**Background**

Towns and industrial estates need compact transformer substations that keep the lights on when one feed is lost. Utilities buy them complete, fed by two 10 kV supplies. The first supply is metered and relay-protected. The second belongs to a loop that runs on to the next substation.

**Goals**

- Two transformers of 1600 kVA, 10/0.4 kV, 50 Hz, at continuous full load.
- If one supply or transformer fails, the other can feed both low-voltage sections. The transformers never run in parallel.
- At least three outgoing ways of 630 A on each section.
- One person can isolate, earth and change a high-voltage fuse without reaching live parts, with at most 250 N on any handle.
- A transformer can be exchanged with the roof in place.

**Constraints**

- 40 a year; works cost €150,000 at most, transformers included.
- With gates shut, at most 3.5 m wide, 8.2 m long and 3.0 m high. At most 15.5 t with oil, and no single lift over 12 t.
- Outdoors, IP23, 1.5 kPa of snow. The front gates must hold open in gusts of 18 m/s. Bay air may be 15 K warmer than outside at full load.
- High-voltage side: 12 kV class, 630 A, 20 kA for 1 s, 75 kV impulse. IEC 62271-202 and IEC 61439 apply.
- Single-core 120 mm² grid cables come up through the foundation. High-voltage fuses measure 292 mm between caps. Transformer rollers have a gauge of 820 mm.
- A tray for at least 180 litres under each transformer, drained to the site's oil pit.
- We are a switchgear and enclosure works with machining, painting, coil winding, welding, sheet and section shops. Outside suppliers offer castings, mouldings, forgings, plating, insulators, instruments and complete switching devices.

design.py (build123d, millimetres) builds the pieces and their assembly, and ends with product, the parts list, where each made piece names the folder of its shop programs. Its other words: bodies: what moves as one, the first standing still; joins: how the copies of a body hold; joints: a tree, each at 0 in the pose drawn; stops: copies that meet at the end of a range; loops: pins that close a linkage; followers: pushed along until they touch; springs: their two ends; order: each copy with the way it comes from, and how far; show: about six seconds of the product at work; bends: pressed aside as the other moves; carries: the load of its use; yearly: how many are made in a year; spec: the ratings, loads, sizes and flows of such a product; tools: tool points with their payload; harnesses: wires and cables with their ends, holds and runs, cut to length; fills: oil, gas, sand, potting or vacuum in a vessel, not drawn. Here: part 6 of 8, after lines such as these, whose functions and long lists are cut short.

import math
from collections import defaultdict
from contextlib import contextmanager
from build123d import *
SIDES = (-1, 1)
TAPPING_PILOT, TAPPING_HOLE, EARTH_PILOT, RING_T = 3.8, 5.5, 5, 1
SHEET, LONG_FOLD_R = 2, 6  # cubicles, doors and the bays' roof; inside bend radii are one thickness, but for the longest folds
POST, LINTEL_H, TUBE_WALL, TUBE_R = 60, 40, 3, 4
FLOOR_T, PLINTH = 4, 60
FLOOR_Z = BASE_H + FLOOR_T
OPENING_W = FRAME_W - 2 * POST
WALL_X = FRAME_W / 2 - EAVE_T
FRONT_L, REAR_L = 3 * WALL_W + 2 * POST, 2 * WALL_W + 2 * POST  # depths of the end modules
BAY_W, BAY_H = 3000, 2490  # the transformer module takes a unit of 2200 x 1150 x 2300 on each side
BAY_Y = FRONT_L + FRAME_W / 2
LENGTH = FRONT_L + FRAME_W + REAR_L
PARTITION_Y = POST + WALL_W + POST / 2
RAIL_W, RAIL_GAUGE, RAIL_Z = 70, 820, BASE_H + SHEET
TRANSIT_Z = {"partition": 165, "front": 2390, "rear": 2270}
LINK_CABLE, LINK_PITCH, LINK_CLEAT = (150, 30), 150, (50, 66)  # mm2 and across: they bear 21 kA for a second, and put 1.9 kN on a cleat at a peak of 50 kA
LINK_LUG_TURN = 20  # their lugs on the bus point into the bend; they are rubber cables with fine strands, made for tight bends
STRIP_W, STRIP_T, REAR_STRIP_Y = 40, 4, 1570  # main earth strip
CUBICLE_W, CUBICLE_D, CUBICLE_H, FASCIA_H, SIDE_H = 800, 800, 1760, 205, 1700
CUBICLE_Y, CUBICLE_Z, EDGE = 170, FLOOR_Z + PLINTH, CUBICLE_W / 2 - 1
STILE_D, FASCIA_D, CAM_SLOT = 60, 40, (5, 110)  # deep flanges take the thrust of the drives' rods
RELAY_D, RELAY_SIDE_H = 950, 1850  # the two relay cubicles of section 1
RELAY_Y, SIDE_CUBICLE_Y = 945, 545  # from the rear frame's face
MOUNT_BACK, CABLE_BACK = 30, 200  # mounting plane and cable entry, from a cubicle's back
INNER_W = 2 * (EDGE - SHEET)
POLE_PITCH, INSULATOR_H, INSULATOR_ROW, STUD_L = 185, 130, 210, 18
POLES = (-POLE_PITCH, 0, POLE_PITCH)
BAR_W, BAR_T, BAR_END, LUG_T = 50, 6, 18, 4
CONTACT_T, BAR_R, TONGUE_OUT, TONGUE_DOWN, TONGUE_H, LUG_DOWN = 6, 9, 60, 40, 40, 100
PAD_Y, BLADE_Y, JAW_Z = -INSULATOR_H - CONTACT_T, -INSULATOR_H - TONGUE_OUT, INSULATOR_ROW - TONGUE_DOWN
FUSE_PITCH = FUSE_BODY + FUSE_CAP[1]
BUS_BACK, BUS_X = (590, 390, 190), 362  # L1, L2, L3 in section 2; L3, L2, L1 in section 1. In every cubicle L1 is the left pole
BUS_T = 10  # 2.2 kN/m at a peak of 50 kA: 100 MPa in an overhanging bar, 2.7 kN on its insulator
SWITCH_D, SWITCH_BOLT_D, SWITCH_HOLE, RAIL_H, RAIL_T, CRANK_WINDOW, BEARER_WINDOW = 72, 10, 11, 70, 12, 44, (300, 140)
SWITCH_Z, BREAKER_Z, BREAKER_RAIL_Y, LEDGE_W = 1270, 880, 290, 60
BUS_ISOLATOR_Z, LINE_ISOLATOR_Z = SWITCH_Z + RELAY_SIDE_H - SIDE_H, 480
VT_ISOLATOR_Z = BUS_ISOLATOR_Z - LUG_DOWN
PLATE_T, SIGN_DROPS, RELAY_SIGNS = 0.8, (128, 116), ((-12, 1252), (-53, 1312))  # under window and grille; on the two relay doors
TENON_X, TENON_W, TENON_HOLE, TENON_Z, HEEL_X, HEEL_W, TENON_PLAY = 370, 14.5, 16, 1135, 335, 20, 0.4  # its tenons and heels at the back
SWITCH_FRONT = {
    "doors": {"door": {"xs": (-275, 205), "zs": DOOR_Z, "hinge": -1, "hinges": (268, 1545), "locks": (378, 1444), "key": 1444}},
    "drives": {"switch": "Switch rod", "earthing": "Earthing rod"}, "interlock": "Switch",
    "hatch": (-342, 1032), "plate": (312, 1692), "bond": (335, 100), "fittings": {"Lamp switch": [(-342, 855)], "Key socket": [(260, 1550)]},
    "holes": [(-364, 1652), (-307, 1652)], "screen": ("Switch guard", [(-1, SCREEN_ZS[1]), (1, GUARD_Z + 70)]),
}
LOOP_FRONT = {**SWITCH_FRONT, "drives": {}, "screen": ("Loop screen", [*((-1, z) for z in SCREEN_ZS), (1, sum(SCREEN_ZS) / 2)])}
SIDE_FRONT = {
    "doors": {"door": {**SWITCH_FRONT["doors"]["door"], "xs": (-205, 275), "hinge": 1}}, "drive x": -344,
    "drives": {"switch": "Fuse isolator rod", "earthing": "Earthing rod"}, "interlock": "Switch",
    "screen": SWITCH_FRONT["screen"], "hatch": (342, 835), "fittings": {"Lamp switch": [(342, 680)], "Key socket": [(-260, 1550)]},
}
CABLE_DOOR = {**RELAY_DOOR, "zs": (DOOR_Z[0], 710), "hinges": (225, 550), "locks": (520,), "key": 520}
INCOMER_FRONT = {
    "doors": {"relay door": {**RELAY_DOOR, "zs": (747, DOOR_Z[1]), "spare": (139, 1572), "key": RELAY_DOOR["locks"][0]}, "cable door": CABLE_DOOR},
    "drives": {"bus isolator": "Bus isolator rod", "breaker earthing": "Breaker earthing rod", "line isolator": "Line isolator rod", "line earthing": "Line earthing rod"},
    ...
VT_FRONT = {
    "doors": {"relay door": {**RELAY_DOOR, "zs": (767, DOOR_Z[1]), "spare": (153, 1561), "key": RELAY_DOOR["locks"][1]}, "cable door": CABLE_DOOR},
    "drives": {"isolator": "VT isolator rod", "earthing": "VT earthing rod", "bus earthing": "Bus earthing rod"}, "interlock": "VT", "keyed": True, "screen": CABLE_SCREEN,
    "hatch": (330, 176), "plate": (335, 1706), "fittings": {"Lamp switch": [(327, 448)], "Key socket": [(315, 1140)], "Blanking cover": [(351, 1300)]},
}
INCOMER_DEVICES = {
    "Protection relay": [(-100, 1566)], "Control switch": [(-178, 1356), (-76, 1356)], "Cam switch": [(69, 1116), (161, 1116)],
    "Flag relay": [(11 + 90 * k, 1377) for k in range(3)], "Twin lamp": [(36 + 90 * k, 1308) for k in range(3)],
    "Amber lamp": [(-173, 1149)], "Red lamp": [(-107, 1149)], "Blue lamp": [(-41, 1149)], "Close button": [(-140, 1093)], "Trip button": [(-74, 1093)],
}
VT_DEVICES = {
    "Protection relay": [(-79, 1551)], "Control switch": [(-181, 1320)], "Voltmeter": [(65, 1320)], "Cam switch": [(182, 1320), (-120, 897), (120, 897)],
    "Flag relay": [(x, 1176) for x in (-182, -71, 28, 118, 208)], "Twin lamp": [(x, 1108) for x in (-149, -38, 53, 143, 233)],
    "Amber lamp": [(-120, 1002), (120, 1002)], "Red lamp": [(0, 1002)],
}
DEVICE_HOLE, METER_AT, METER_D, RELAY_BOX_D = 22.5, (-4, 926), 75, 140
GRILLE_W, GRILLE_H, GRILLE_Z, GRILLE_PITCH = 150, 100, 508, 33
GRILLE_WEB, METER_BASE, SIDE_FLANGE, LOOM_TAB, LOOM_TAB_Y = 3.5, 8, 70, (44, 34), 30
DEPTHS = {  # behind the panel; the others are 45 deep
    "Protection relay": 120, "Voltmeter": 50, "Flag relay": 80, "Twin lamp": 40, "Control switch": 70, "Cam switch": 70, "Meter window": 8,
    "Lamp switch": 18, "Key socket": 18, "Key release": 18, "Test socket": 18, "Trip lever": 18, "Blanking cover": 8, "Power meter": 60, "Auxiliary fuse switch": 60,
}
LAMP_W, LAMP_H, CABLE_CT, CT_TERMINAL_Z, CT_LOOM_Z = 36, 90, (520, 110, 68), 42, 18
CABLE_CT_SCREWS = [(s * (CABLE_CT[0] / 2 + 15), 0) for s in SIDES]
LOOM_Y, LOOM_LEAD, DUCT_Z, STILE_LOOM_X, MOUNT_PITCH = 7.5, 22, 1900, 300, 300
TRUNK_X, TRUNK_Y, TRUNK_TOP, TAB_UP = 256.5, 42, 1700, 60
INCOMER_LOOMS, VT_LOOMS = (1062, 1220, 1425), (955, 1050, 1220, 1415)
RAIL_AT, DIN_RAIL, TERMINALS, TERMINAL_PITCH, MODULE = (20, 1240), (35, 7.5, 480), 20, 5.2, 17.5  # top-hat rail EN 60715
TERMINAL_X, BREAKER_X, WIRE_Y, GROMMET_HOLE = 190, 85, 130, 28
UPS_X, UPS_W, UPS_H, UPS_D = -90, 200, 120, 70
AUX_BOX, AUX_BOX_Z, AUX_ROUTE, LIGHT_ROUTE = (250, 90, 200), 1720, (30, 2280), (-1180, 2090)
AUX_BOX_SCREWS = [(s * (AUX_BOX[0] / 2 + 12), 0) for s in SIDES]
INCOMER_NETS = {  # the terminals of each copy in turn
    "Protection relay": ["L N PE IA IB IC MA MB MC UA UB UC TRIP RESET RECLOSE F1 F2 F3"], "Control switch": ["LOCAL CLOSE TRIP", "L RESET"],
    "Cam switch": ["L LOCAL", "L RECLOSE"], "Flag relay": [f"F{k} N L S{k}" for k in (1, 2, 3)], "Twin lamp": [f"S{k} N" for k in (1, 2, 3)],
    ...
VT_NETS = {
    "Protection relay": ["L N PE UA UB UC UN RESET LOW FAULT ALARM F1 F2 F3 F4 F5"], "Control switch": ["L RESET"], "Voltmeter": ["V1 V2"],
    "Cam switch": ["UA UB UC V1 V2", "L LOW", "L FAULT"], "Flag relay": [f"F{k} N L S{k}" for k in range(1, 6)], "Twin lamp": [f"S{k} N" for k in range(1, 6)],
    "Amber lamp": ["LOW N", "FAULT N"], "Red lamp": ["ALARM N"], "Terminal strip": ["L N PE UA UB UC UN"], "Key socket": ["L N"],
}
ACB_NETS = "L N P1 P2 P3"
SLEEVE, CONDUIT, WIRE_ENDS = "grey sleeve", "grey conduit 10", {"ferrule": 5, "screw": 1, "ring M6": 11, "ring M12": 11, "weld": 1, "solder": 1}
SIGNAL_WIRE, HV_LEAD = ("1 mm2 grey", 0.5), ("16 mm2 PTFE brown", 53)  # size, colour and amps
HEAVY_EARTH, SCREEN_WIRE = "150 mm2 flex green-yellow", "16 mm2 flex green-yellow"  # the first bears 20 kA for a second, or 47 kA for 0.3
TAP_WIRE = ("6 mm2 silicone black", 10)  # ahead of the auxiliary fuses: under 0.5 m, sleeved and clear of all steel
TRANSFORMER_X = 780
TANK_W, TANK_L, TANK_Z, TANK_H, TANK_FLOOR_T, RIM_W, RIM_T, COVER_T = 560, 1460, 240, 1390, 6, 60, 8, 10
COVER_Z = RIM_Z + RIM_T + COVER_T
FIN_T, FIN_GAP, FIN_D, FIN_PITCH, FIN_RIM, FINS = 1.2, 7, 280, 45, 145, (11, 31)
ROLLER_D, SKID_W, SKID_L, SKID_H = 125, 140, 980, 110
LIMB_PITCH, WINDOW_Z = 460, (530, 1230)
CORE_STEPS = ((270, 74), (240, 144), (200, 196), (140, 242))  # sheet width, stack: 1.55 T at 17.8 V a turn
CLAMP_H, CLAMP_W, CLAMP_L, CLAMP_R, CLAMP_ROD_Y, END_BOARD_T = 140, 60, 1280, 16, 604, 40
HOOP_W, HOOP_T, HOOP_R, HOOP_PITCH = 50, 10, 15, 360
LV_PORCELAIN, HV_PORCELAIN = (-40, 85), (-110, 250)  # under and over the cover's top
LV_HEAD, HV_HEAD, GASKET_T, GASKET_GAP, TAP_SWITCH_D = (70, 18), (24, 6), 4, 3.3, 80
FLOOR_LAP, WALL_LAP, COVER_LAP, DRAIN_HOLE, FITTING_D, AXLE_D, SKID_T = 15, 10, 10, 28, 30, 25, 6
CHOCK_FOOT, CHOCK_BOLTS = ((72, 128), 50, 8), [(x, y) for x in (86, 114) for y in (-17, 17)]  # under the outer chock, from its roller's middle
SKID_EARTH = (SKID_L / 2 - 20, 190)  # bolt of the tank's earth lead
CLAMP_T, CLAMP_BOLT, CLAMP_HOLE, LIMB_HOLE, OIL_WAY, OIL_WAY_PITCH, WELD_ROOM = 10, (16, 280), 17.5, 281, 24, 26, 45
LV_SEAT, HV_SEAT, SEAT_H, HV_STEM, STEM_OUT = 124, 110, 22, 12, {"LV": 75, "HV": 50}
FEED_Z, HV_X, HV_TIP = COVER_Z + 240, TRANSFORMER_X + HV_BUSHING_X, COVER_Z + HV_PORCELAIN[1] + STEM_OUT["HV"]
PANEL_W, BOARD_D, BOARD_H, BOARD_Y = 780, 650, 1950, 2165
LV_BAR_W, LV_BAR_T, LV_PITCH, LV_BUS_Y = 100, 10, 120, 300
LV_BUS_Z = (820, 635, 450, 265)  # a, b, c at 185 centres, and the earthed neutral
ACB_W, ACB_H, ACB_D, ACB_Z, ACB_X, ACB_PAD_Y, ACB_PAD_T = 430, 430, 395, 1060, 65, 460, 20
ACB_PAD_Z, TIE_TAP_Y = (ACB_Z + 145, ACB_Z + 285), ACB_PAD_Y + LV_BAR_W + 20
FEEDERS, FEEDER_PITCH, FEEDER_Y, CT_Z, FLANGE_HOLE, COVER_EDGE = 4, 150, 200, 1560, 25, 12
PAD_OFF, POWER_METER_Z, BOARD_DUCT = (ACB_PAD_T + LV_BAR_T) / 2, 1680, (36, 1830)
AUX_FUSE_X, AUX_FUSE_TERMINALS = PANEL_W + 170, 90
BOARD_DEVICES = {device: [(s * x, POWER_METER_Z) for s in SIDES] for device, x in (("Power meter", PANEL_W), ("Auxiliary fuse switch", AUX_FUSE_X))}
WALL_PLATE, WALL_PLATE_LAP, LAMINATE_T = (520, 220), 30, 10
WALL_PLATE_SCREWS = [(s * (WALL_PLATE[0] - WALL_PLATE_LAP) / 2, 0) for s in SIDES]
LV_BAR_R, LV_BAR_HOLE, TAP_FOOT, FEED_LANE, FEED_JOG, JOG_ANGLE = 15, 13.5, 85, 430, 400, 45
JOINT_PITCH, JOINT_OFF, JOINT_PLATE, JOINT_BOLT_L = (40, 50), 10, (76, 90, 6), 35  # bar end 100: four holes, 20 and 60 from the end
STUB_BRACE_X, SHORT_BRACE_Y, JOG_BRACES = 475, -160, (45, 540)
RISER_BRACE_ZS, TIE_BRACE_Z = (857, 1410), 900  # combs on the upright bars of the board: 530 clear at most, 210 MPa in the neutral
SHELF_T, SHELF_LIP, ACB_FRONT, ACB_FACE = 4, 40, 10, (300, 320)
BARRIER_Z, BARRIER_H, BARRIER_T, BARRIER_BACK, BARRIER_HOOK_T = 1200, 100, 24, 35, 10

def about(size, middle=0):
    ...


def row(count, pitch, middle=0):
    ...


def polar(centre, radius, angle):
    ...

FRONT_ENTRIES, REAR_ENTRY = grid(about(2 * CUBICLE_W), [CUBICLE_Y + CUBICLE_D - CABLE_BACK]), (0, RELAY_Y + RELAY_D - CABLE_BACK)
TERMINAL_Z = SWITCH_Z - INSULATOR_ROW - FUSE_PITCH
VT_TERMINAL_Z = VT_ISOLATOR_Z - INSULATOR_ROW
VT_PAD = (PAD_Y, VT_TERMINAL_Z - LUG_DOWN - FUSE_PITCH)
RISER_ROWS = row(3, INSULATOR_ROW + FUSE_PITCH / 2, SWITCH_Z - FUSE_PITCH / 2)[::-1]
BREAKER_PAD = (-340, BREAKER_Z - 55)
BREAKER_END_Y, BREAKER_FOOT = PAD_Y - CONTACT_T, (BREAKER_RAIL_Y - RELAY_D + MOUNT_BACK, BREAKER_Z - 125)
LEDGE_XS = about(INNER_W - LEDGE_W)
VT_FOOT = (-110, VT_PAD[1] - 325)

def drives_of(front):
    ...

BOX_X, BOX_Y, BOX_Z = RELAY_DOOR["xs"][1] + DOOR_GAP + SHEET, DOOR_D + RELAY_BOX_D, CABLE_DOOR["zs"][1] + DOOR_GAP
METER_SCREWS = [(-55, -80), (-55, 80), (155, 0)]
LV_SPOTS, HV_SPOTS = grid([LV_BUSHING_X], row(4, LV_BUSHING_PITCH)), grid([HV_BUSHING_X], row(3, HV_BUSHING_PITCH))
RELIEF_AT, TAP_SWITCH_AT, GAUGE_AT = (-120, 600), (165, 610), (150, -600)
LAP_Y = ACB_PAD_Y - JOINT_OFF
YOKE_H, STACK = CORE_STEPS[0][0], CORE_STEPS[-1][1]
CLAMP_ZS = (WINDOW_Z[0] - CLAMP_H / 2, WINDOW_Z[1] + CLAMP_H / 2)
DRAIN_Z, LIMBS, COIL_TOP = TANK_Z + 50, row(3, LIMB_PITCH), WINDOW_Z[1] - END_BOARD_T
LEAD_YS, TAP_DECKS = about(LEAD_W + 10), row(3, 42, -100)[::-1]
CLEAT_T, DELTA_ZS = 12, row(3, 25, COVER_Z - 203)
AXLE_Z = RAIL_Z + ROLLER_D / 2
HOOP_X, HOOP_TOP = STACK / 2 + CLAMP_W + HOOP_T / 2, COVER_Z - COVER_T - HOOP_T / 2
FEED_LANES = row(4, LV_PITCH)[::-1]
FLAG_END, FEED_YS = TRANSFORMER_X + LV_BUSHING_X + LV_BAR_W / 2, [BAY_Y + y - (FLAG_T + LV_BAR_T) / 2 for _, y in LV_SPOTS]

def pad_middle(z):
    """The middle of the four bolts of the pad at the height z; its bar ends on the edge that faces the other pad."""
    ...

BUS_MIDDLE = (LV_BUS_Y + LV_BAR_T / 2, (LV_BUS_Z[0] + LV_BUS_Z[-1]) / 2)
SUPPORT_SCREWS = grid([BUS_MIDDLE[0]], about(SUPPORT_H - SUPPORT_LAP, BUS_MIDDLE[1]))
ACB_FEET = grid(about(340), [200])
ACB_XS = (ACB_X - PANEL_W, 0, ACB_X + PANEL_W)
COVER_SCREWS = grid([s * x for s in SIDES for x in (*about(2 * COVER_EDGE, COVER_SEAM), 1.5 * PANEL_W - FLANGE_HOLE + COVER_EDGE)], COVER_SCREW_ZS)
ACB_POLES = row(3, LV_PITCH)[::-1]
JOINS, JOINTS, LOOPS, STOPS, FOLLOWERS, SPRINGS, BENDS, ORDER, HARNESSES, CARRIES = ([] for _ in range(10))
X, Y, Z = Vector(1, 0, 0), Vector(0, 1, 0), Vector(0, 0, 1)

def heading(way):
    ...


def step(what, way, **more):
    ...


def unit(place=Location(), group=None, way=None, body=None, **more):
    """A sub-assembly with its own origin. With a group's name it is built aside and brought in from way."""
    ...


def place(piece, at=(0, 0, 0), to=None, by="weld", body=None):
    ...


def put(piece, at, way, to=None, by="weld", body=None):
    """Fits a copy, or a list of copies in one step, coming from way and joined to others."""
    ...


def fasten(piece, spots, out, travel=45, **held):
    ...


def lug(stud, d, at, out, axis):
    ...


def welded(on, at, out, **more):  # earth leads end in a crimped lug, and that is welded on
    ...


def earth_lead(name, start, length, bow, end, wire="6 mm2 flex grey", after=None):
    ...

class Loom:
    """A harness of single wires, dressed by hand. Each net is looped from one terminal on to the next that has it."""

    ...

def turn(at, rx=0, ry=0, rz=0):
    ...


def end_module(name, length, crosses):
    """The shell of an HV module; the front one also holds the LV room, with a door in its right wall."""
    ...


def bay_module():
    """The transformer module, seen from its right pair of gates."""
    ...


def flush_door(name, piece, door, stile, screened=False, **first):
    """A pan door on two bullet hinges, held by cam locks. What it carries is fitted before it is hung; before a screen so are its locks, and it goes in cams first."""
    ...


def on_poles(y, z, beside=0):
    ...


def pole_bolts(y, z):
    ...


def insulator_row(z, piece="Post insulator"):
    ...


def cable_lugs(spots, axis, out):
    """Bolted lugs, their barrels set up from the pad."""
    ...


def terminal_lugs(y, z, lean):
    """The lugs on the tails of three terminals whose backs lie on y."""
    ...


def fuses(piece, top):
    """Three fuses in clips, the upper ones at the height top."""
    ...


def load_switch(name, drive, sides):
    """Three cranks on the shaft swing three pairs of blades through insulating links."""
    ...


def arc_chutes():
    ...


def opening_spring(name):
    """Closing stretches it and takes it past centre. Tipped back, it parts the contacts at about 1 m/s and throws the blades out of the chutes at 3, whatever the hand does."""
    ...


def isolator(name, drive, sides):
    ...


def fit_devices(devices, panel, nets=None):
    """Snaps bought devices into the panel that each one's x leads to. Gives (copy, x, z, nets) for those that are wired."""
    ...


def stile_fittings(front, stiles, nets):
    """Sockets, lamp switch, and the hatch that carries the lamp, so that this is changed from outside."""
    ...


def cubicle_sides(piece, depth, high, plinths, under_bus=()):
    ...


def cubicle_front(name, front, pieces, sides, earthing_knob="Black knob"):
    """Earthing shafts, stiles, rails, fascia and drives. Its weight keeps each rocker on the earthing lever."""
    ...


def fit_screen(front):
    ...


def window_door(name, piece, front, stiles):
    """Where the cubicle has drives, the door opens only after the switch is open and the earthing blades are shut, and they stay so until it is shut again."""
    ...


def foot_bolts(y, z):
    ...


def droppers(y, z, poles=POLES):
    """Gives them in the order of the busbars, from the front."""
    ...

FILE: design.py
def switch_cubicle(name, plinths, fused, side=False):
    """A switch over fuses or link bars, with an earthing shaft at the cable terminals."""
    front, top = SIDE_FRONT if side else SWITCH_FRONT, SWITCH_Z + INSULATOR_ROW
    sides = cubicle_sides("Cubicle side", CUBICLE_D, SIDE_H, plinths, SIDES if fused and not side else ())
    with unit(Pos(0, CUBICLE_D - MOUNT_BACK, 0)):
        (isolator if side else load_switch)(f"{name} switch", drives_of(front)["switch"], sides)
        insulator_row(TERMINAL_Z)
        put("Cable terminal", on_poles(-INSULATOR_H, TERMINAL_Z), Y * -100)
        if fused:
            fuses("HV fuse", TERMINAL_Z + FUSE_PITCH)
        else:
            put("Link bar", on_poles(PAD_Y, TERMINAL_Z), Y * -100)
            for z in (TERMINAL_Z, TERMINAL_Z + FUSE_PITCH):
                pole_bolts(PAD_Y - BAR_T, z)
        lugs = terminal_lugs(-INSULATOR_H, TERMINAL_Z, X / -3 if side else Y * fused / -4)  # those of a transformer's cables lean away from their bend, to ease it
        feeds = cable_lugs(on_poles(-INSULATOR_H, top), -Y, Z) if side else droppers(PAD_Y, top)
        if not side:
            arc_chutes()
    put("Isolator barrier" if side else "Switch barrier", (0, 0, TENON_Z), Y * -CUBICLE_D)
    pieces = ("Side drive stile", "Side lamp stile") if side else ("Lamp stile", "Drive stile")
    shell = cubicle_front(name, front, (*pieces, "Kick rail"), sides, "Red knob")
    if not side:
        opening_spring(f"{name} switch")
    fittings = window_door(name, "Side cubicle door" if side else "Cubicle door", front, shell["stiles"])
    return {**shell, "feeds": feeds, "lugs": lugs, "fittings": fittings}


def loop_cubicle(name, plinths):
    """The onward loop cable, joined straight to the bus, with the surge arresters."""
    sides = cubicle_sides("Cubicle side", CUBICLE_D, SIDE_H, plinths)
    with unit(Pos(0, CUBICLE_D - MOUNT_BACK, 0)):
        put("Loop ladder", (0, 0, 0), Y * 100, sides)
        for z, piece in zip(RISER_ROWS, ("Post insulator", "Surge arrester", "Post insulator")):
            insulator_row(z, piece)
        put("Riser bar", on_poles(-INSULATOR_H, 0), Y * -100)
        pole_bolts(PAD_Y, RISER_ROWS[1])
        lugs = cable_lugs(on_poles(PAD_Y, RISER_ROWS[2]), -Y, -Z)
        feeds = droppers(PAD_Y, RISER_ROWS[0])
    shell = cubicle_front(name, LOOP_FRONT, ("Lamp stile", "Plain stile", "Kick rail"), sides)
    return {**shell, "feeds": feeds, "lugs": lugs, "fittings": window_door(name, "Cubicle door", LOOP_FRONT, shell["stiles"])}


def door_wiring(name, leaf, bond, devices, looms, post, box):
    """Each row of instruments joins a trunk on the door's rim, which twists along the hinge and ends on the terminals."""
    loom = Loom(f"{name} door", devices[-1][0], "ties")
    trunk = [loom.connect(bond, "PE"), (TRUNK_X, TRUNK_Y, looms[0] - TAB_UP)]
    for z in looms:
        in_row = [device for device in devices if z == min(looms, key=lambda level: abs(level - device[2]))]
        fork = loom.run(*trunk, loom.hold((TRUNK_X, TRUNK_Y, z + TAB_UP / 2), Z))
        loom.run(*loom.spur(leaf, z, X, [device for device in in_row if device[1] < TRUNK_X - 55]), (TRUNK_X - 15, 12, z), (TRUNK_X, TRUNK_Y, z), fork, cover=SLEEVE)
        for device in (device for device in in_row if device[1] >= TRUNK_X - 55):
            loom.run(*loom.spur(leaf, z, X, [device])[:-1], (TRUNK_X, TRUNK_Y, z), fork)
        trunk = [loom.run(fork, loom.hold((TRUNK_X, TRUNK_Y, z + TAB_UP), Z, tie=leaf))]
    bow, back = (TRUNK_X - 20, TRUNK_Y + 15, (looms[-1] + TAB_UP + TRUNK_TOP) / 2), BOX_Y - 10
    top = loom.run(*trunk, bow, loom.hold((BOX_X - 10, TRUNK_Y, TRUNK_TOP), Z, tie=post), cover="grey spiral", slack=20)
    over = [(x, y, TRUNK_TOP + 42) for x, y in ((BOX_X - 10, TRUNK_Y), (TERMINAL_X, back))]
    return loom, loom.run(top, *over, loom.hold((TERMINAL_X, back, RAIL_AT[1] + 300), Z, box), loom.hold((TERMINAL_X, back, RAIL_AT[1] + 160), Z))


def relay_doors(name, piece, front, devices, nets, looms, sign, stiles):
    """Cable door, instrument door, and the box behind it with the terminals and a circuit breaker."""
    wired = []
    fit_screen(front)
    with flush_door(f"{name} cable door", "Cable door", CABLE_DOOR, stiles[1], screened=True) as leaf:
        put("Warning sign", (0, 0, GRILLE_Z - SIGN_DROPS[1]), Y * -50, leaf, "glue")
    with flush_door(f"{name} relay door", piece, front["doors"]["relay door"], stiles[1]) as leaf:
        bond = welded(leaf, (TRUNK_X - 25, SHEET, looms[0] - 135), Z * 2 + Y)
        if front is INCOMER_FRONT:
            with unit(Pos(METER_AT[0], METER_D, METER_AT[1])):
                put("Meter niche", (0, SHEET, 0), Y * 100, leaf)
                wired.append((put("Energy meter", (0, 0, 0), Y * -150), *METER_AT, *nets["Energy meter"]))
                fasten("Tapping screw", [(x, -METER_BASE, z) for x, z in METER_SCREWS], -Y, 100)
            fit_devices({"Meter window": [METER_AT]}, lambda x: leaf)
        put("Warning sign", (sign[0], 0, sign[1]), Y * -50, leaf, "glue")
    with unit(group=f"{name} relay box", way=[Y * 66, Z * 1400]):
        box = put("Relay box", (0, BOX_Y, 0), Y * 100, stiles)
        rail = put("Terminal rail", (RAIL_AT[0], BOX_Y - SHEET, RAIL_AT[1]), Y * -150, box)
        fasten("Grommet", [(TERMINAL_X, WIRE_Y, BOX_Z)], Z, 20)
        kinds = ("Terminal strip", "Control breaker" if front is INCOMER_FRONT else "VT breaker")
        strip, breaker = (put(kind, (x, BOX_Y - SHEET, RAIL_AT[1]), Y * -150, rail, "snap") for kind, x in zip(kinds, (TERMINAL_X, BREAKER_X)))
        ups = front is INCOMER_FRONT and put("Control UPS", (UPS_X, BOX_Y - SHEET, RAIL_AT[1]), Y * -150, rail, "snap")
    with unit(body=f"{name} relay door"):
        wired += fit_devices(devices, lambda x: leaf, nets)
    loom, last = door_wiring(name, leaf, bond, wired, looms, stiles[1], box)
    loom.run(last, loom.end(strip, (TERMINAL_X, WIRE_Y, RAIL_AT[1] + 24), Z, *nets["Terminal strip"]))
    fed = loom.end(breaker, (BREAKER_X, WIRE_Y, RAIL_AT[1] + 42), Z, "AUX2 AUXN2" if ups else "UA UB UC")
    level = RAIL_AT[1] + 130
    way = [last, (TERMINAL_X, BOX_Y - 10, level)]
    if ups:
        way = [loom.run(*way, loom.hold((BREAKER_X + LOOM_LEAD, WIRE_Y, level), X))]
        loom.run(*way, (UPS_X + UPS_W / 4, WIRE_Y, level), loom.end(ups, (UPS_X + UPS_W / 4, WIRE_Y, RAIL_AT[1] + UPS_H / 2), Z, "AUX2 AUXN2 L N"))
    loom.run(*way, (BREAKER_X, WIRE_Y, level), fed)
    return {"box": box, "strip": (strip, *nets["Terminal strip"]), "breaker": breaker, "fittings": stile_fittings(front, stiles, nets)}


def incomer_cubicle(name, plinths):
    """Cable, line disconnector, vacuum breaker, bus disconnector."""
    drives, sides = drives_of(INCOMER_FRONT), cubicle_sides("Relay cubicle side", RELAY_D, RELAY_SIDE_H, plinths, SIDES)
    with unit(Pos(0, RELAY_D - MOUNT_BACK, 0)):
        isolator(f"{name} line isolator", drives["line isolator"], sides)
        put("Line terminal", on_poles(PAD_Y, LINE_ISOLATOR_Z - INSULATOR_ROW), Y * -100)
        lugs = cable_lugs(on_poles(PAD_Y - CONTACT_T, LINE_ISOLATOR_Z - INSULATOR_ROW), -Y, -Z)
        isolator(f"{name} bus isolator", drives["bus isolator"], sides)
        put("Breaker terminal", on_poles(PAD_Y, BUS_ISOLATOR_Z - INSULATOR_ROW), Y * -100)
        pole_bolts(PAD_Y - CONTACT_T, BUS_ISOLATOR_Z - INSULATOR_ROW)
        for x, side in zip(LEDGE_XS, sides):
            put("Breaker ledge", (x, BREAKER_FOOT[0], BREAKER_FOOT[1] - RAIL_T), Y * -400, side)
        put("Breaker rail", (0, *BREAKER_FOOT), Y * -400)
        fasten("Bolt M12x25", [(x, BREAKER_FOOT[0], BREAKER_FOOT[1] - 2 * RAIL_T) for x in LEDGE_XS], -Z)
        put("Breaker bottom bar", on_poles(0, 0), Z * 100)
        pole_bolts(-INSULATOR_H - BAR_T, LINE_ISOLATOR_Z + INSULATOR_ROW)
        breaker = put("Vacuum breaker", (0, 0, 0), Y * -900)
        fasten("Bolt M12x25", foot_bolts(*BREAKER_FOOT), -Z)
        fasten("Bar bolt", on_poles(BREAKER_PAD[0], BREAKER_PAD[1] - BAR_T), -Z)
        fasten("Bar bolt", on_poles(PAD_Y, BREAKER_Z), Y)
        feeds = droppers(-INSULATOR_H, BUS_ISOLATOR_Z + INSULATOR_ROW, POLES[::-1])
    shell = cubicle_front(name, INCOMER_FRONT, ("Left incomer stile", "Right incomer stile", "Wide kick rail", "Incomer middle rail"), sides)
    relays = relay_doors(name, "Incomer door", INCOMER_FRONT, INCOMER_DEVICES, INCOMER_NETS, INCOMER_LOOMS, RELAY_SIGNS[0], shell["stiles"])
    return {**shell, **relays, "feeds": feeds, "lugs": lugs, "unit": breaker}


def vt_cubicle(name, plinths):
    """Disconnector and fused voltage transformer, and the earthing shaft of the bus."""
    sides = cubicle_sides("Relay cubicle side", RELAY_D, RELAY_SIDE_H, plinths)
    top = VT_ISOLATOR_Z + INSULATOR_ROW
    with unit(Pos(0, RELAY_D - MOUNT_BACK, 0)):
        isolator(f"{name} isolator", drives_of(VT_FRONT)["isolator"], sides)
        put("Cable terminal", [turn(spot, ry=180) for spot in on_poles(-INSULATOR_H, top)], Y * -100)
        pole_bolts(PAD_Y, top)
        put("Mounting rail", turn((0, *VT_FOOT), rx=-90), Y * 300, sides)
        transformer = put("Voltage transformer", (0, 0, 0), Y * -1000)
        fasten("Bolt M12x25", foot_bolts(*VT_FOOT), -Z)
        put("VT terminal", on_poles(PAD_Y, VT_TERMINAL_Z), Y * -100)
        for z in (VT_TERMINAL_Z, VT_PAD[1]):
            pole_bolts(PAD_Y - CONTACT_T, z)
        feeds = droppers(PAD_Y, top + LUG_DOWN, POLES[::-1])
        fasten("Nut M12", on_poles(-INSULATOR_H, top + LUG_DOWN), Y, 30)
    shell = cubicle_front(name, VT_FRONT, ("Left VT stile", "Right VT stile", "Wide kick rail", "VT middle rail"), sides)
    relays = relay_doors(name, "VT door", VT_FRONT, VT_DEVICES, VT_NETS, VT_LOOMS, RELAY_SIGNS[1], shell["stiles"])
    return {**shell, **relays, "feeds": feeds, "unit": transformer}


def stile_wiring(loom, cubicle, s, x=STILE_LOOM_X, above=0):
    """The way of a stile's wires up round the fascia's flange. They are fitted before the cubicle is set in."""
    stile, devices = cubicle["stiles"][s > 0], [device for device in cubicle["fittings"] if device[1] * s > 0 and device[2] > above]
    way = loom.spur(stile, s * x, Z, devices, on_bench=True)
    top, lowest = CUBICLE_H - 80, round(max(device[2] for device in devices) + MOUNT_PITCH / 2)
    levels = [*range(top - MOUNT_PITCH, lowest, -MOUNT_PITCH)[::-1], top]
    corners = [(s * x, y, CUBICLE_H + z) for y, z in ((LOOM_Y, -55), (FASCIA_D + 12, -20), (FASCIA_D + 12, 20), (LOOM_Y, 55), (LOOM_Y, DUCT_Z - CUBICLE_H))]
    return *way, *(loom.hold((s * x, LOOM_Y, z), Z, stile, after=stile) for z in levels), *corners


def on_fascia(loom, x, cubicle=None):
    return loom.hold((x, LOOM_Y, DUCT_Z), X, cubicle and cubicle["fascia"])


def box_wiring(loom, cubicle, supply, low):
    """The wires that leave a relay box: up to the fascia, down to the lamp, and back along the side at the height low."""
    (strip, nets), box, side, turning = cubicle["strip"], cubicle["box"], INNER_W / 2 - 7, BOX_Z - 70
    first = loom.hold((TERMINAL_X, BOX_Y - 11, RAIL_AT[1] - 160), Z)
    terminals = loom.end(strip, (TERMINAL_X, WIRE_Y, RAIL_AT[1] - 24), -Z, nets)
    cubicle["earth"] = f"{terminals}.{len(nets.split()) + 1}"
    loom.run(terminals, first)
    loom.run(loom.end(cubicle["breaker"], (BREAKER_X, WIRE_Y, RAIL_AT[1] - 42), -Z, supply), (BREAKER_X, WIRE_Y, RAIL_AT[1] - 130), (TERMINAL_X, BOX_Y - 11, RAIL_AT[1] - 130), first)
    fork = loom.run(first, loom.hold((TERMINAL_X, BOX_Y - 11, BOX_Z + 250), Z, box), (TERMINAL_X, WIRE_Y, BOX_Z + 40), loom.hold((TERMINAL_X, WIRE_Y, BOX_Z - 30), Z))
    lamp = loom.spur(cubicle["stiles"][1], BOX_X + 14, Z, [device for device in cubicle["fittings"] if device[2] < BOX_Z])
    loom.run(*lamp, (BOX_X + 14, LOOM_Y, 510), (BOX_X + 14, STILE_D + 20, 550), (TERMINAL_X, WIRE_Y, turning - 40), fork)
    panel = cubicle["sides"][1]
    down = [loom.hold((side, WIRE_Y, z), Z, panel, after=panel) for z in range(turning - 50, int(low) + 50, -MOUNT_PITCH)]
    along = [loom.hold((side, y, low), Y, panel, after=panel) for y in (WIRE_Y + 60, 560)]
    back = loom.run(fork, (TERMINAL_X, WIRE_Y, turning), (side, WIRE_Y, turning), *down, (side, WIRE_Y, low), *along)
    x, y = BOX_X - 12, BOX_Y + LOOM_Y
    mounts = [loom.hold((x, y, z), Z, box) for z in row(4, MOUNT_PITCH, CUBICLE_H - 485)]
    duct = on_fascia(loom, x - 40)
    loom.run(fork, (TERMINAL_X, WIRE_Y, turning), (x, y, turning), *mounts, (x, y, DUCT_Z), (x, LOOM_Y, DUCT_Z), duct)
    return fork, back, duct


def section_wiring(vt, incomer, feeder):
    """Joins the relay boxes of section 1 to each other, and to breaker, instrument transformers, sockets and lamps."""
    loom = Loom("section 1", "@transformer 1 cubicle")
    with unit(vt["place"]):
        _, back, duct = box_wiring(loom, vt, "VA VB VC", VT_FOOT[1] + 40)
        spot = Vector(POLE_PITCH, RELAY_D - MOUNT_BACK + VT_FOOT[0] - 105, VT_FOOT[1] + 40)
        loom.run(back, (INNER_W / 2 - 7, spot.Y - 60, spot.Z), spot - Y * 60, loom.end(vt["unit"], spot, -Y, "VA VB VC UN PE"))
        loom.earth("UN", vt["earth"])
        loom.run(*stile_wiring(loom, vt, 1, BOX_X + 12, BOX_Z), duct)
        link = loom.run(duct, *(on_fascia(loom, x, vt) for x in (20, -350)))
    with unit(incomer["place"]):
        right = loom.run(*stile_wiring(loom, incomer, 1, EDGE - 43, BOX_Z), on_fascia(loom, EDGE - 75))
        fork, back, duct = box_wiring(loom, incomer, "AUX AUXN", CT_LOOM_Z)
        spot = Vector(CABLE_CT[0] / 2, RELAY_D - CABLE_BACK, CT_TERMINAL_Z - PLINTH)
        loom.run(back, (INNER_W / 2 - 7, spot.Y, CT_LOOM_Z), (spot.X + 55, spot.Y, CT_LOOM_Z), spot + X * 25, loom.end(incomer["ct"], spot, X, "IA IB IC IN", Y))
        loom.earth("IN", incomer["earth"])
        spot = Vector(TERMINAL_X, BREAKER_RAIL_Y - 60, BREAKER_FOOT[1] + 40)
        end = loom.end(incomer["unit"], spot, -Y, "L N PE KEY2 TRIP ON OFF READY")
        loom.run(fork, (TERMINAL_X, WIRE_Y, BOX_Z - 70), (TERMINAL_X, spot.Y - 45, BOX_Z - 70), spot - Y * 45, end)
        supply, left = on_fascia(loom, 0), loom.run(*stile_wiring(loom, incomer, -1, EDGE - 43, BOX_Z), on_fascia(loom, 75 - EDGE))
        loom.run(link, right, duct, on_fascia(loom, 150, incomer), supply, on_fascia(loom, -250, incomer), left)
    with unit(feeder["place"]):
        lamp = loom.run(*stile_wiring(loom, feeder, 1), on_fascia(loom, STILE_LOOM_X + 30))
        socket = loom.run(*stile_wiring(loom, feeder, -1), on_fascia(loom, 30 - STILE_LOOM_X, feeder))
        loom.run(socket, on_fascia(loom, 0, feeder), lamp, cover=CONDUIT)
        loom.run(lamp, (CUBICLE_W / 2 + LOOM_Y, LOOM_Y, DUCT_Z), left)
    return loom, supply


@contextmanager
def bonded_cubicle(name, way, strip, s):
    """A cubicle that is set in with its earth lead, which bows to side s on its way to the strip."""
    x, z = SWITCH_FRONT["bond"]
    with unit(group=f"{name} cubicle", way=way):
        yield name
        bolt = fasten("Earth screw", [(x, -RING_T, z)], -Y)[0]
    on_strip = welded(strip, (x - 20, -STRIP_W / 2 - 10, STRIP_T - PLINTH), X * s + Z * 2)
    earth_lead(f"{name} cubicle", lug(bolt, 6, (x, 0, z), X * s - Z * 2, -Y), 185, (x - 10 + s * 30, -35, 10), on_strip)


def hv_bus(piece, posts, depth, high, cubicles, linked=False):
    """Three bars on insulators, welded to each cubicle's droppers. Gives the lugs of the link cables, which lie under the left bolts."""
    left, right = ([Vector(x, depth - back, high) for back in BUS_BACK] for x in posts)
    fasten("Post insulator", left + right, Z, 300)
    for k, back in enumerate(BUS_BACK):
        put(piece, (0, depth - back, high + INSULATOR_H), Z * 300, [cubicle["feeds"][k] for cubicle in cubicles])
    left, right = ([spot + Z * (INSULATOR_H + BUS_T) for spot in spots] for spots in (left, right))
    fasten("Bar bolt", right if linked else left + right, Z)
    return cable_lugs(left, Z, Vector(*polar((0, 0), -1, LINK_LUG_TURN))) if linked else None


def active_part(name):
    """Core and coils, clamped at both yokes and pressed between end boards by two hoops."""
    def clamp_yoke(z):
        pair = [put(piece, turn((s * STACK / 2, 0, z), rz=90 - s * 90), Y * 1400) for s, piece in zip(SIDES, ("Tapped yoke clamp", "Yoke clamp"))]
        fasten("Clamp bolt", [(STACK / 2 + CLAMP_T, y, z) for y in about(2 * CLAMP_ROD_Y)], X, 320)
        return pair

    yoke = put("Yoke", turn((0, 0, WINDOW_Z[0]), ry=180), Z * 100, put("Core foot", (0, 0, 0), Z * 100), "glue")  # the foot is taped on
    limbs = put("Limb", [(0, y, 0) for y in LIMBS], Z * 100, yoke, "glue")
    lower = clamp_yoke(CLAMP_ZS[0])
    board = put("Coil end board", (0, 0, WINDOW_Z[0]), Z * 800)
    seats = [(0, y, WINDOW_Z[0] + END_BOARD_T) for y in LIMBS]
    hv, _ = (put(piece, seats, Z * 800, board, "glue") for piece in ("HV coil", "Coil barrier"))  # all coils are wedged on the limbs and pressed between the boards
    with unit(group=f"{name} LV winding", way=Z * 800):  # welded in a jig, away from the pressboard
        lv = put("LV coil", seats, Z * 100, board, "glue")
        leads = [put(f"{n} LV lead", (0, 0, 0), Z * 200, winding) for n, winding in zip(("First", "Second", "Third"), lv)]
        leads.append(put("Star bar", (0, 0, 0), [Z * 110, X * -300], lv))
    put("Coil end board", (0, 0, COIL_TOP), [Z * 50, X * 500], hv, "glue")
    yoke = put("Yoke", (0, 0, WINDOW_Z[1]), [Z * 20, X * 400], limbs, "glue")  # the lapped sheets are varnished, but it is the clamps that hold them
    upper = clamp_yoke(CLAMP_ZS[1])
    hoops = put("Tie hoop", [(0, y, 0) for y in about(HOOP_PITCH)], Z * 1400, lower + upper)
    for spot, lead in zip(LV_SPOTS, leads):
        put("LV stem", (*spot, COVER_Z), Z * 200, lead, "solder")  # brazed with a torch
    put("LV bushing foot", [(*spot, COVER_Z) for spot in LV_SPOTS], Z * 250)
    x, y, z = STACK / 2 + 35, LIMBS[0] - 130, WINDOW_Z[1] + CLAMP_H
    earth_lead(f"{name} core", welded(yoke, (85, LIMBS[0] - CORE_STEPS[2][0] / 2, z + 45), -Y), 130, (x - 30, y - 30, z + 45), welded(upper[1], (x, y - 30, z), Z), "16 mm2 flex green-yellow")
    return hoops, hv


def tank_cover(name, rim, hoops):
    """It is lowered over the LV stems, and welded to the hoops before cleat and gasket go on."""
    with unit(group=f"{name} cover", way=Z * 300):
        cover = put("Tank cover", (0, 0, 0), Z * 100, [rim, *hoops])
        put("Cover insert", (0, 0, 0), Z * 100, cover)
    switch = put("Tap switch", (*TAP_SWITCH_AT, COVER_Z), Z * 300, cover)
    for piece, spot in (("Relief valve", RELIEF_AT), ("Oil gauge", GAUGE_AT)):
        put(piece, (*spot, COVER_Z), Z * 200)
    cleat = put("Lead cleat", (0, 0, 0), X * 100, hoops, "glue")  # bound on with resin tape
    put("Bushing gasket", (0, 0, COVER_Z), Z * 200, cover, "glue")
    with unit(group=f"{name} HV bushings", way=Z * 200):
        put("HV bushing", [(*spot, COVER_Z) for spot in HV_SPOTS], Z * 200)
        stems = put("HV stem", [(*spot, COVER_Z) for spot in HV_SPOTS], Z * -450)
        fasten("Sealing nut", [(*spot, COVER_Z + HV_PORCELAIN[1]) for spot in HV_SPOTS], Z, 70)
    put("Bushing ring", [(*spot, COVER_Z + SEAT_H) for spot in HV_SPOTS], Z * 300)
    for piece in ("LV bushing top", "Bushing nut", "LV flag"):
        put(piece, [(*spot, COVER_Z) for spot in LV_SPOTS], Z * 250)
    return cleat, stems, switch


def hv_leads(name, coils, cleat, stems, switch):
    """Delta: each stem takes the start of its coil and the finish of the one before. Six taps of each coil go to a deck of the switch."""
    head, face = COVER_Z + HV_PORCELAIN[0] - HV_HEAD[1], HOOP_X + HOOP_T / 2 + CLEAT_T
    for k, (x, y) in enumerate(HV_SPOTS):
        loom, net, ways = Loom(f"{name} phase {k + 1}", f"@{name} HV bushings", None, HV_LEAD), f"L{k + 1}", []
        for j, beside, z in ((k, 60, DELTA_ZS[2]), (k - 1, 90, DELTA_ZS[k == 0])):
            leaves = LIMBS[j] - beside
            tapes = [loom.hold((face + 4, at, z), Y, cleat, "tape") for at in (-380, -130, 130)[:: 1 if leaves < y else -1] if min(leaves, y) < at < max(leaves, y)]
            rising = [(face + out, leaves, COIL_TOP + up) for out, up in ((-11, 25), (4, 75), (4, 130), (4, 160), (22, 200))]
            corners = [*rising[:2], loom.hold(rising[2], Z, cleat, "tape"), *rising[3:], (face + 22, leaves, z)]
            ways.append([loom.connect(welded(coils[j], (face - 11, leaves, COIL_TOP), Z), net), *corners, *tapes, (face + 6, y, z), (x, y, z)])
            stem = loom.connect(welded(stems[k], (x, y, head), -Z), net) if j == k else stem
        for way in ways:
            loom.run(*way, stem)
        loom, taps, z = Loom(f"{name} taps {k + 1}", f"@{name} HV bushings", None, HV_LEAD), " ".join(f"T{k + 1}{n}" for n in range(2, 8)), COVER_Z + TAP_DECKS[k]
        start, deck = Vector(face, LIMBS[k], COIL_TOP), Vector(TAP_SWITCH_AT[0], TAP_SWITCH_AT[1] - TAP_SWITCH_D / 2, z)
        ends = [loom.connect(welded(on, at, out, row=heading(across), pitch=8), taps) for on, at, out, across in ((coils[k], start, Z, Y), (switch, deck, -Y, X))]
        tapes = [loom.hold((face + 11, at, z), Y, cleat, "tape") for at in (-300, 100, 400) if at > start.Y]
        loom.run(ends[0], start + Z * 50, (face + 26, start.Y, COIL_TOP + 120), (face + 26, start.Y, z), *tapes, (face + 11, deck.Y - 70, z), deck - Y * 35, ends[1])

def transformer(name, rails):
    floor = put("Tank floor", (0, 0, 0), Z * 100)
    skids = put("Skid", [(0, y, 0) for y in about(RAIL_GAUGE)], X * 1200, floor)
    rollers = put("Roller", [(x, 0, AXLE_Z) for x in about(RAIL_GAUGE)], Z * -100, skids)
    JOINS.extend([roller, rail, "rests"] for roller in rollers for rail in rails)
    walls = put("Long fin wall", [turn((s * TANK_W / 2, 0, TANK_Z), rz=-s * 90) for s in SIDES], Z * 100, floor)
    for s, piece in zip(SIDES, ("Short fin wall", "Drain fin wall")):
        walls.append(put(piece, turn((0, s * TANK_L / 2, TANK_Z), rz=90 - s * 90), Z * 1500, [floor, *walls[:2]]))
    fasten("Drain valve", [(0, TANK_L / 2 + FIN_T, DRAIN_Z)], Y, to=walls[-1])
    rim = put("Tank rim", (0, 0, 0), Z * 100, walls)
    with unit(group=f"{name} active part", way=Z * 1500):
        hoops, coils = active_part(name)
        cleat, stems, switch = tank_cover(name, rim, hoops)
    hv_leads(name, coils, cleat, stems, switch)
    (x, z), y = SKID_EARTH, (RAIL_GAUGE + SKID_W) / 2
    on_skid = {**cable_lugs([(x, y, z)], Y, X + Z / 2)[0], "mm2": LINK_CABLE[0]}  # unbolted when the transformer is exchanged
    fasten("Nut M12", [(x, y - SKID_T, z)], -Y, 25)
    on_rail = welded(rails[1], (x + 80, (RAIL_GAUGE + RAIL_W) / 2, RAIL_Z - 20), X + Y * 2 + Z * 3, after=rails[1])  # beside the rollers' path, while the bay is empty
    earth_lead(f"{name} tank", on_skid, 275, (x + 110, y + 20, z), on_rail, HEAVY_EARTH, f"@{name}")
    return put("Stem clamp", [(*spot, HV_TIP) for spot in HV_SPOTS], Z * 100)


def air_breaker(x, shelf_x, uprights):
    put("Breaker shelf", (shelf_x, 0, ACB_Z), Z * 1000, uprights)
    breaker = put("Air breaker", (x, 0, 0), Y * -700)
    fasten("Bolt M12x25", [(x + u, v, ACB_Z - SHELF_T) for u, v in ACB_FEET], -Z)
    return breaker


def bolt_pads(x, z, s):
    put("Joint set", [Plane((x + pole + s * (ACB_PAD_T / 2 + LV_BAR_T), ACB_PAD_Y, pad_middle(z)), Z, X * s).location for pole in ACB_POLES], X * s * 30)


def supply_taps(section, risers, x, fuses, inlet, after):
    """Three short leads, each in its own sleeve, from the transformer side of an incomer to its auxiliary fuses."""
    loom, nets, lane = Loom(f"auxiliary taps {section}", after, wire=TAP_WIRE), [f"T{phase}{section}" for phase in "ABC"], ACB_PAD_Y - 190
    fork = loom.run(loom.end(fuses, inlet, Y, " ".join(nets)), loom.hold((inlet.X, lane - 40, inlet.Z), Y))
    for riser, pole, net in zip(risers, ACB_POLES, nets):
        edge = Vector(x + pole - PAD_OFF, ACB_PAD_Y - LV_BAR_W / 2, inlet.Z)
        loom.run(loom.connect({**welded(riser, edge, -Y), "by": "solder"}, net), edge - Y * 60, (inlet.X, lane, inlet.Z), fork)


def board_wiring(panels, breakers, meters, switches, cover, box):
    """Each transformer feeds its meter and the auxiliary box through fuses ahead of its incomer, so the breakers' motors and coils are fed while both buses are dead.

    A breaker closes only while its release coil, on P1, P2 or P3, is fed through a break contact of one of the other two, so at most two are in.
    """
    loom, top, (hole, duct) = Loom("LV board", box), ACB_Z + ACB_H, BOARD_DUCT
    middle = loom.run(loom.end(box, (0, -SHEET, AUX_BOX_Z), Y, "UA1 UA2 L N"), (0, 55, AUX_BOX_Z), loom.hold((0, 55, duct - 45), Z))
    loom.run(loom.end(breakers[1], (0, 90, top), Z, ACB_NETS), (0, 90, AUX_BOX_Z - 30), (0, 55, AUX_BOX_Z + 30), middle)
    for s, section, panel, meter, fuses in zip(SIDES, (2, 1), panels, meters, switches):
        volts, amps = " ".join(f"U{phase}{section}" for phase in "ABC"), [f"I{phase}{section}" for phase in "ABCN"]
        x, wall, breaker, lane, level = ACB_XS[s + 1], s * (1.5 * PANEL_W - 6), breakers[s + 1], ACB_PAD_Y - 120, top + 6
        back = Vector(s * PANEL_W, DEPTHS["Power meter"] - SHEET, POWER_METER_Z)
        upper, lower = (loom.hold((back.X, back.Y + 60, z), Z) for z in (duct - 45, back.Z - 45))
        through = [(0, 55, duct), (s * 110, 6, duct), loom.hold((s * 230, 6, duct), X, cover), *((s * u, hole, duct) for u in about(60, PANEL_W / 2))]
        loom.run(middle, *through, loom.hold((s * 550, 6, duct), X, cover), (s * 620, 6, duct), (back.X, back.Y + 60, duct), upper, lower)
        outlet, inlet = (Vector(s * AUX_FUSE_X, back.Y, z) for z in about(AUX_FUSE_TERMINALS, back.Z))
        supply_taps(section, panel["risers"], x, fuses, inlet, box)
        loom.run(loom.end(fuses, outlet, Y, volts), outlet + Y * 60, (outlet.X, back.Y + 60, duct), (back.X, back.Y + 60, duct), upper)
        loom.run(loom.end(meter, back, Y, f"{volts} N {' '.join(amps)}"), back + Y * 60, lower)
        star = Vector(x - 2 * LV_PITCH - PAD_OFF, ACB_PAD_Y - LV_BAR_W / 2, level)
        neutral, spot = loom.connect({**welded(panel["neutral"], star, -Y), "by": "solder"}, "N"), Vector(x - PAD_OFF, ACB_PAD_Y - 78, CT_Z + 20)
        fork = loom.run(neutral, (star.X, lane, level), loom.hold((spot.X - LV_PITCH, lane, level), X, breaker), loom.hold((spot.X + 25, lane, level), X))
        loom.run(loom.end(panel["ct"], spot, -Y, " ".join(amps)), (spot.X, lane, spot.Z), (spot.X, lane, level), fork)
        loom.earth(amps[-1], f"{neutral}.2", "N")
        corners = [(x + 180, lane, level), loom.hold((x + 180, lane - 50, level), Y, breaker), (x + 180, lane - 100, level), (back.X, lane - 100, level)]
        loom.run(fork, *corners, loom.hold((back.X, lane - 160, level), Y, breaker), (back.X, back.Y + 60, level), lower)
        loom.run(loom.end(breaker, (back.X, back.Y, top), Z, ACB_NETS), (back.X, back.Y, top + 40), (back.X, back.Y + 60, top + 110), lower)


def lv_board(floor):
    """Two incomer panels with their feeders, and the tie breaker between them."""
    webs = [(-1.5 * PANEL_W - 1, 1), (1 - PANEL_W / 2, -1), (PANEL_W / 2 - 1, 1), (1.5 * PANEL_W + 1, -1)]
    uprights = put("Board upright", [turn((x, BOARD_D / 2, 0), rz=90 - s * 90) for x, s in webs], Z * 100, floor)
    for x, s in webs:
        put("Bus support", (x + s * (SHEET + LAMINATE_T / 2), 0, 0), X * s * 100)
        fasten("Tapping screw", [(x + s * (SHEET + LAMINATE_T), y, z) for y, z in SUPPORT_SCREWS], X * s)
    lengths, bus, risers, panels, breakers = ("Short", "Middle", "Long"), {}, {}, [], []
    for s in SIDES:
        bus[s] = [put(f"{n} LV busbar", turn((0, BUS_MIDDLE[0], z), rz=90 - s * 90), X * s * 1500) for n, z in zip(lengths[::s], LV_BUS_Z)]
    neutral = put("Neutral busbar", (0, BUS_MIDDLE[0], LV_BUS_Z[-1]), X * 2500)
    y, z = LV_BUS_Y + LV_BAR_T, LV_BUS_Z[-1]
    for hand, x in zip(("left", "right"), about(PANEL_W - 200)):
        ends = welded(neutral, (x, y, z), Y), welded(floor, (x, y + z, 0), Z)
        earth_lead(f"{hand} neutral", ends[0], round(z * math.pi / 2), (x, *polar((y, 0), z, 45)), ends[1], HEAVY_EARTH, "@LV board")
    for k, s in enumerate((-1, 0, 1)):
        x = ACB_XS[k]
        breakers.append(air_breaker(x, s * PANEL_W, uprights[k : k + 2]))
        with unit(group=not s and "tie taps", way=Y * 400):
            taps = [place(f"{level} tap", (x + pole - PAD_OFF, 0, 0), bar) for level, pole, bar in zip(("Upper", "Middle", "Lower"), ACB_POLES, bus[s or -1])]
            step(taps, Y * 400)
            if not s:
                put("Tie brace", (x, 0, TIE_BRACE_Z), Z * 500, taps, "glue")
        bolt_pads(x, ACB_PAD_Z[0], -1)
        if s:
            risers[s] = put("Incomer bar", [(x + pole - PAD_OFF, 0, 0) for pole in ACB_POLES], Y * 300)
            bolt_pads(x, ACB_PAD_Z[1], -1)
            ct = put("Current transformer", (x - PAD_OFF, ACB_PAD_Y, CT_Z), Z * 500, risers[s][1], "clamp")
            risers[s].append(put("Neutral tap", (x - 2 * LV_PITCH - PAD_OFF, 0, 0), Y * 400, neutral))
            for z, bars in zip(RISER_BRACE_ZS, ([*taps, risers[s][-1]], risers[s])):
                put("Bar brace", turn((x - PAD_OFF - LV_PITCH / 2, ACB_PAD_Y, z), rx=-90), Y * 200, bars, "glue")  # epoxy keeps it from sliding; the slots carry the load
            put("Fuse strip", [(u, LV_BUS_Y, LV_BUS_Z[1]) for u in row(FEEDERS, FEEDER_PITCH, s * PANEL_W)], [Z * 32, Y * -400], bus[s][-1], "snap")
            panels.append({"risers": risers[s][:3], "ct": ct, "neutral": risers[s][-1]})
        else:
            for level, pole, bar in zip(("Upper", "Middle", "Lower"), ACB_POLES, bus[1]):
                put(f"{level} tie tap", (x + pole + PAD_OFF, 0, 0), Y * 400, bar)
            bolt_pads(x, ACB_PAD_Z[1], 1)
    with unit(Pos(0, -SHEET, 0)):
        cover = put("Instrument panel", (0, 0, 0), Y * -100, uprights)
        for piece in ("Left cover", "Tie cover", "Right cover"):
            put(piece, (0, 0, 0), Y * -100)
        fasten("Tapping screw", [(x, 0, z) for x, z in COVER_SCREWS], -Y)
        meters, switches = (put(device, [(x, 0, z) for x, z in spots], Y * -150, cover, "snap") for device, spots in BOARD_DEVICES.items())
        box = put("Auxiliary box", (0, 0, AUX_BOX_Z), Y * -100)
        fasten("Tapping screw", [(x, -6, AUX_BOX_Z + z) for x, z in AUX_BOX_SCREWS], -Y)
    board_wiring(panels, breakers, meters, switches, cover, box)
    return {"box": box, "cover": cover, "uprights": uprights}


def feed_bars(s):
    """The bars, with their flexible links welded on, are pushed through the wall, and bolted to the risers from above while the board has no top."""
    names, over = ("First feed bar", "Second feed bar", "Third feed bar", "Fourth feed bar"), turn((0, 0, FEED_Z), ry=90 - s * 90)
    with unit(group=f"{'right' if s > 0 else 'left'} feed bars", way=[Y * 380, Z * 800]):
        bars = [place(name, over) for name in names]
        step(bars, Z * 200)
        for y, bar in zip(FEED_YS, bars):
            put("Flexible link", over * Pos(FLAG_END, y, 0), X * s * 100, bar)
        on_jog = [polar(polar((FEED_LANE, BAY_Y - FEED_JOG), far, JOG_ANGLE - 90), -FEED_LANES[0], JOG_ANGLE) for far in JOG_BRACES]
        put("Bar brace", [turn((s * x, y, FEED_Z), rz=s * JOG_ANGLE) for x, y in on_jog], Z * 200, bars, "glue")  # epoxy keeps them from lifting; the slots carry the load
        put("Short brace", (s * (FEED_LANE - 2 * LV_PITCH), BAY_Y + SHORT_BRACE_Y, FEED_Z), Z * 200, bars[1:], "glue")
        put("Stub brace", turn((s * STUB_BRACE_X, sum(FEED_YS) / 4, FEED_Z), rz=90), Z * 200, bars, "glue")
    put("Joint set", [Plane((s * (PANEL_W + lane) + LV_BAR_T / 2, BOARD_Y + LAP_Y, FEED_Z), Y, X).location for lane in FEED_LANES], [X * 30, Z * 300])


def transformer_bay(name, s, rails):
    """The transformer is rolled in against a chock, chocked, and bolted to its bars."""
    with unit(turn((s * TRANSFORMER_X, BAY_Y, 0), rz=90 - s * 90)):
        put("Chock", turn((-RAIL_GAUGE / 2, -RAIL_GAUGE / 2, RAIL_Z), rz=180), Z * 100, rails[0])
        with unit(group=name, way=X * 1500):
            stems = transformer(name, rails)
        with unit(Pos(RAIL_GAUGE / 2, -RAIL_GAUGE / 2, RAIL_Z)):
            with unit(group=f"{name} chock", way=X * 500):
                put("Chock foot", (0, 0, 0), X * 100, put("Chock", (0, 0, 0), Z * 100))
            fasten("Bolt M6x16", [(*spot, CHOCK_FOOT[2]) for spot in CHOCK_BOLTS], Z)
    put("Joint set", [turn((s * (FLAG_END - LV_BAR_W / 2 + JOINT_OFF), y - LV_BAR_T / 2, FEED_Z), rx=90) for y in FEED_YS], Y * -30)
    return stems


def barriers(frame):
    hooks = [put("Barrier hook", (s * (OPENING_W - BARRIER_HOOK_T) / 2, POST, BARRIER_Z), Y * -300, post) for s, post in zip(SIDES, frame["posts"])]
    put("Barrier", (0, POST + BARRIER_BACK, BARRIER_Z), [Z * 80, Y * -300], hooks, "rests")


# ---------------------------------------------------------------- The whole substation

BAY, REAR = turn((BAY_W / 2, BAY_Y, 0), rz=90), turn((0, LENGTH, 0), rz=180)
PLINTH_Y = CUBICLE_Y + CUBICLE_D - PLINTH / 2
BAY_GATES = {"right bay": ("near", BAY, -1), "left bay": ("far", BAY * turn((0, BAY_W, 0), rz=180), 1)}

front = end_module("Front", FRONT_L, (PARTITION_Y, (PARTITION_Y + BOARD_Y) / 2, BOARD_Y))
plinths = put("Long plinth", [(0, y, FLOOR_Z) for y in about(CUBICLE_D - PLINTH, CUBICLE_Y + CUBICLE_D / 2)], Z * 2400, front["floor"])
earth_strip = put("Earth strip", (0, CUBICLE_Y - STRIP_W / 2 - 5, FLOOR_Z), Z * 2400, front["floor"])
front_entries = put("Floor transit", [turn((*entry, FLOOR_Z), rx=-90) for entry in FRONT_ENTRIES], Z * 100, front["floor"], "glue")
with unit(BAY):
    bay = bay_module()
with unit(REAR):
    rear = end_module("Rear", REAR_L, (RELAY_Y,))
    relay_plinths = put("Middle plinth", [(CUBICLE_W / 2, y, FLOOR_Z) for y in about(RELAY_D - PLINTH, RELAY_Y + RELAY_D / 2)], Z * 2400, rear["floor"])
    side_plinths = put("Short plinth", [turn((x, SIDE_CUBICLE_Y, FLOOR_Z), rz=90) for x in about(CUBICLE_D - PLINTH, -CUBICLE_W)], Z * 2400, rear["floor"])
    put("End plinth", (-CUBICLE_W, SIDE_CUBICLE_Y - EDGE + PLINTH / 2, FLOOR_Z), Z * 2400, [rear["floor"], *side_plinths])
    rear_strip = put("Earth strip", (0, REAR_STRIP_Y, FLOOR_Z), Z * 2400, rear["floor"])
    with unit(Pos(*REAR_ENTRY, FLOOR_Z)):
        rear_entry = put("Floor transit", Rot(-90, 0, 0), Z * 100, rear["floor"], "glue")
        cable_ct = put("Cable transformer", (0, 0, 0), Z * 100)
        fasten("Bolt M6x16", [(*spot, 8) for spot in CABLE_CT_SCREWS], Z, 100)

JOINS.extend([module["far"]["sill"], beam, "weld"] for module, beam in zip((front, rear), bay["beams"]))  # welded on site, which also bonds the three modules
for side in SIDES:
    with unit(Pos(side * PANEL_W, BAY_Y - WALL_X, FEED_Z)):
        put("Wall plate", (0, 0, 0), Y * -200)
        fasten("Tapping screw", [(x, -LAMINATE_T, z) for x, z in WALL_PLATE_SCREWS], -Y, 200)
with unit(Pos(0, BOARD_Y, FLOOR_Z), "LV board", Z * 2400):
    board = lv_board(front["lv floor"])
stems = {}
transits = [put("Cable transit", turn((s * HV_X, BAY_Y + s * WALL_X, TRANSIT_Z[end]), rz=90 + s * 90), Y * s * 50, bay["walls"][s > 0], "glue") for s, end in zip(SIDES, ("front", "rear"))]
for side, number, rails in zip((1, -1), (1, 2), bay["rails"]):
    feed_bars(side)
    stems[side] = transformer_bay(f"power transformer {number}", side, rails[::side])
put("Board top", (0, BOARD_Y, FLOOR_Z + BOARD_H), Z * 600, board["uprights"])
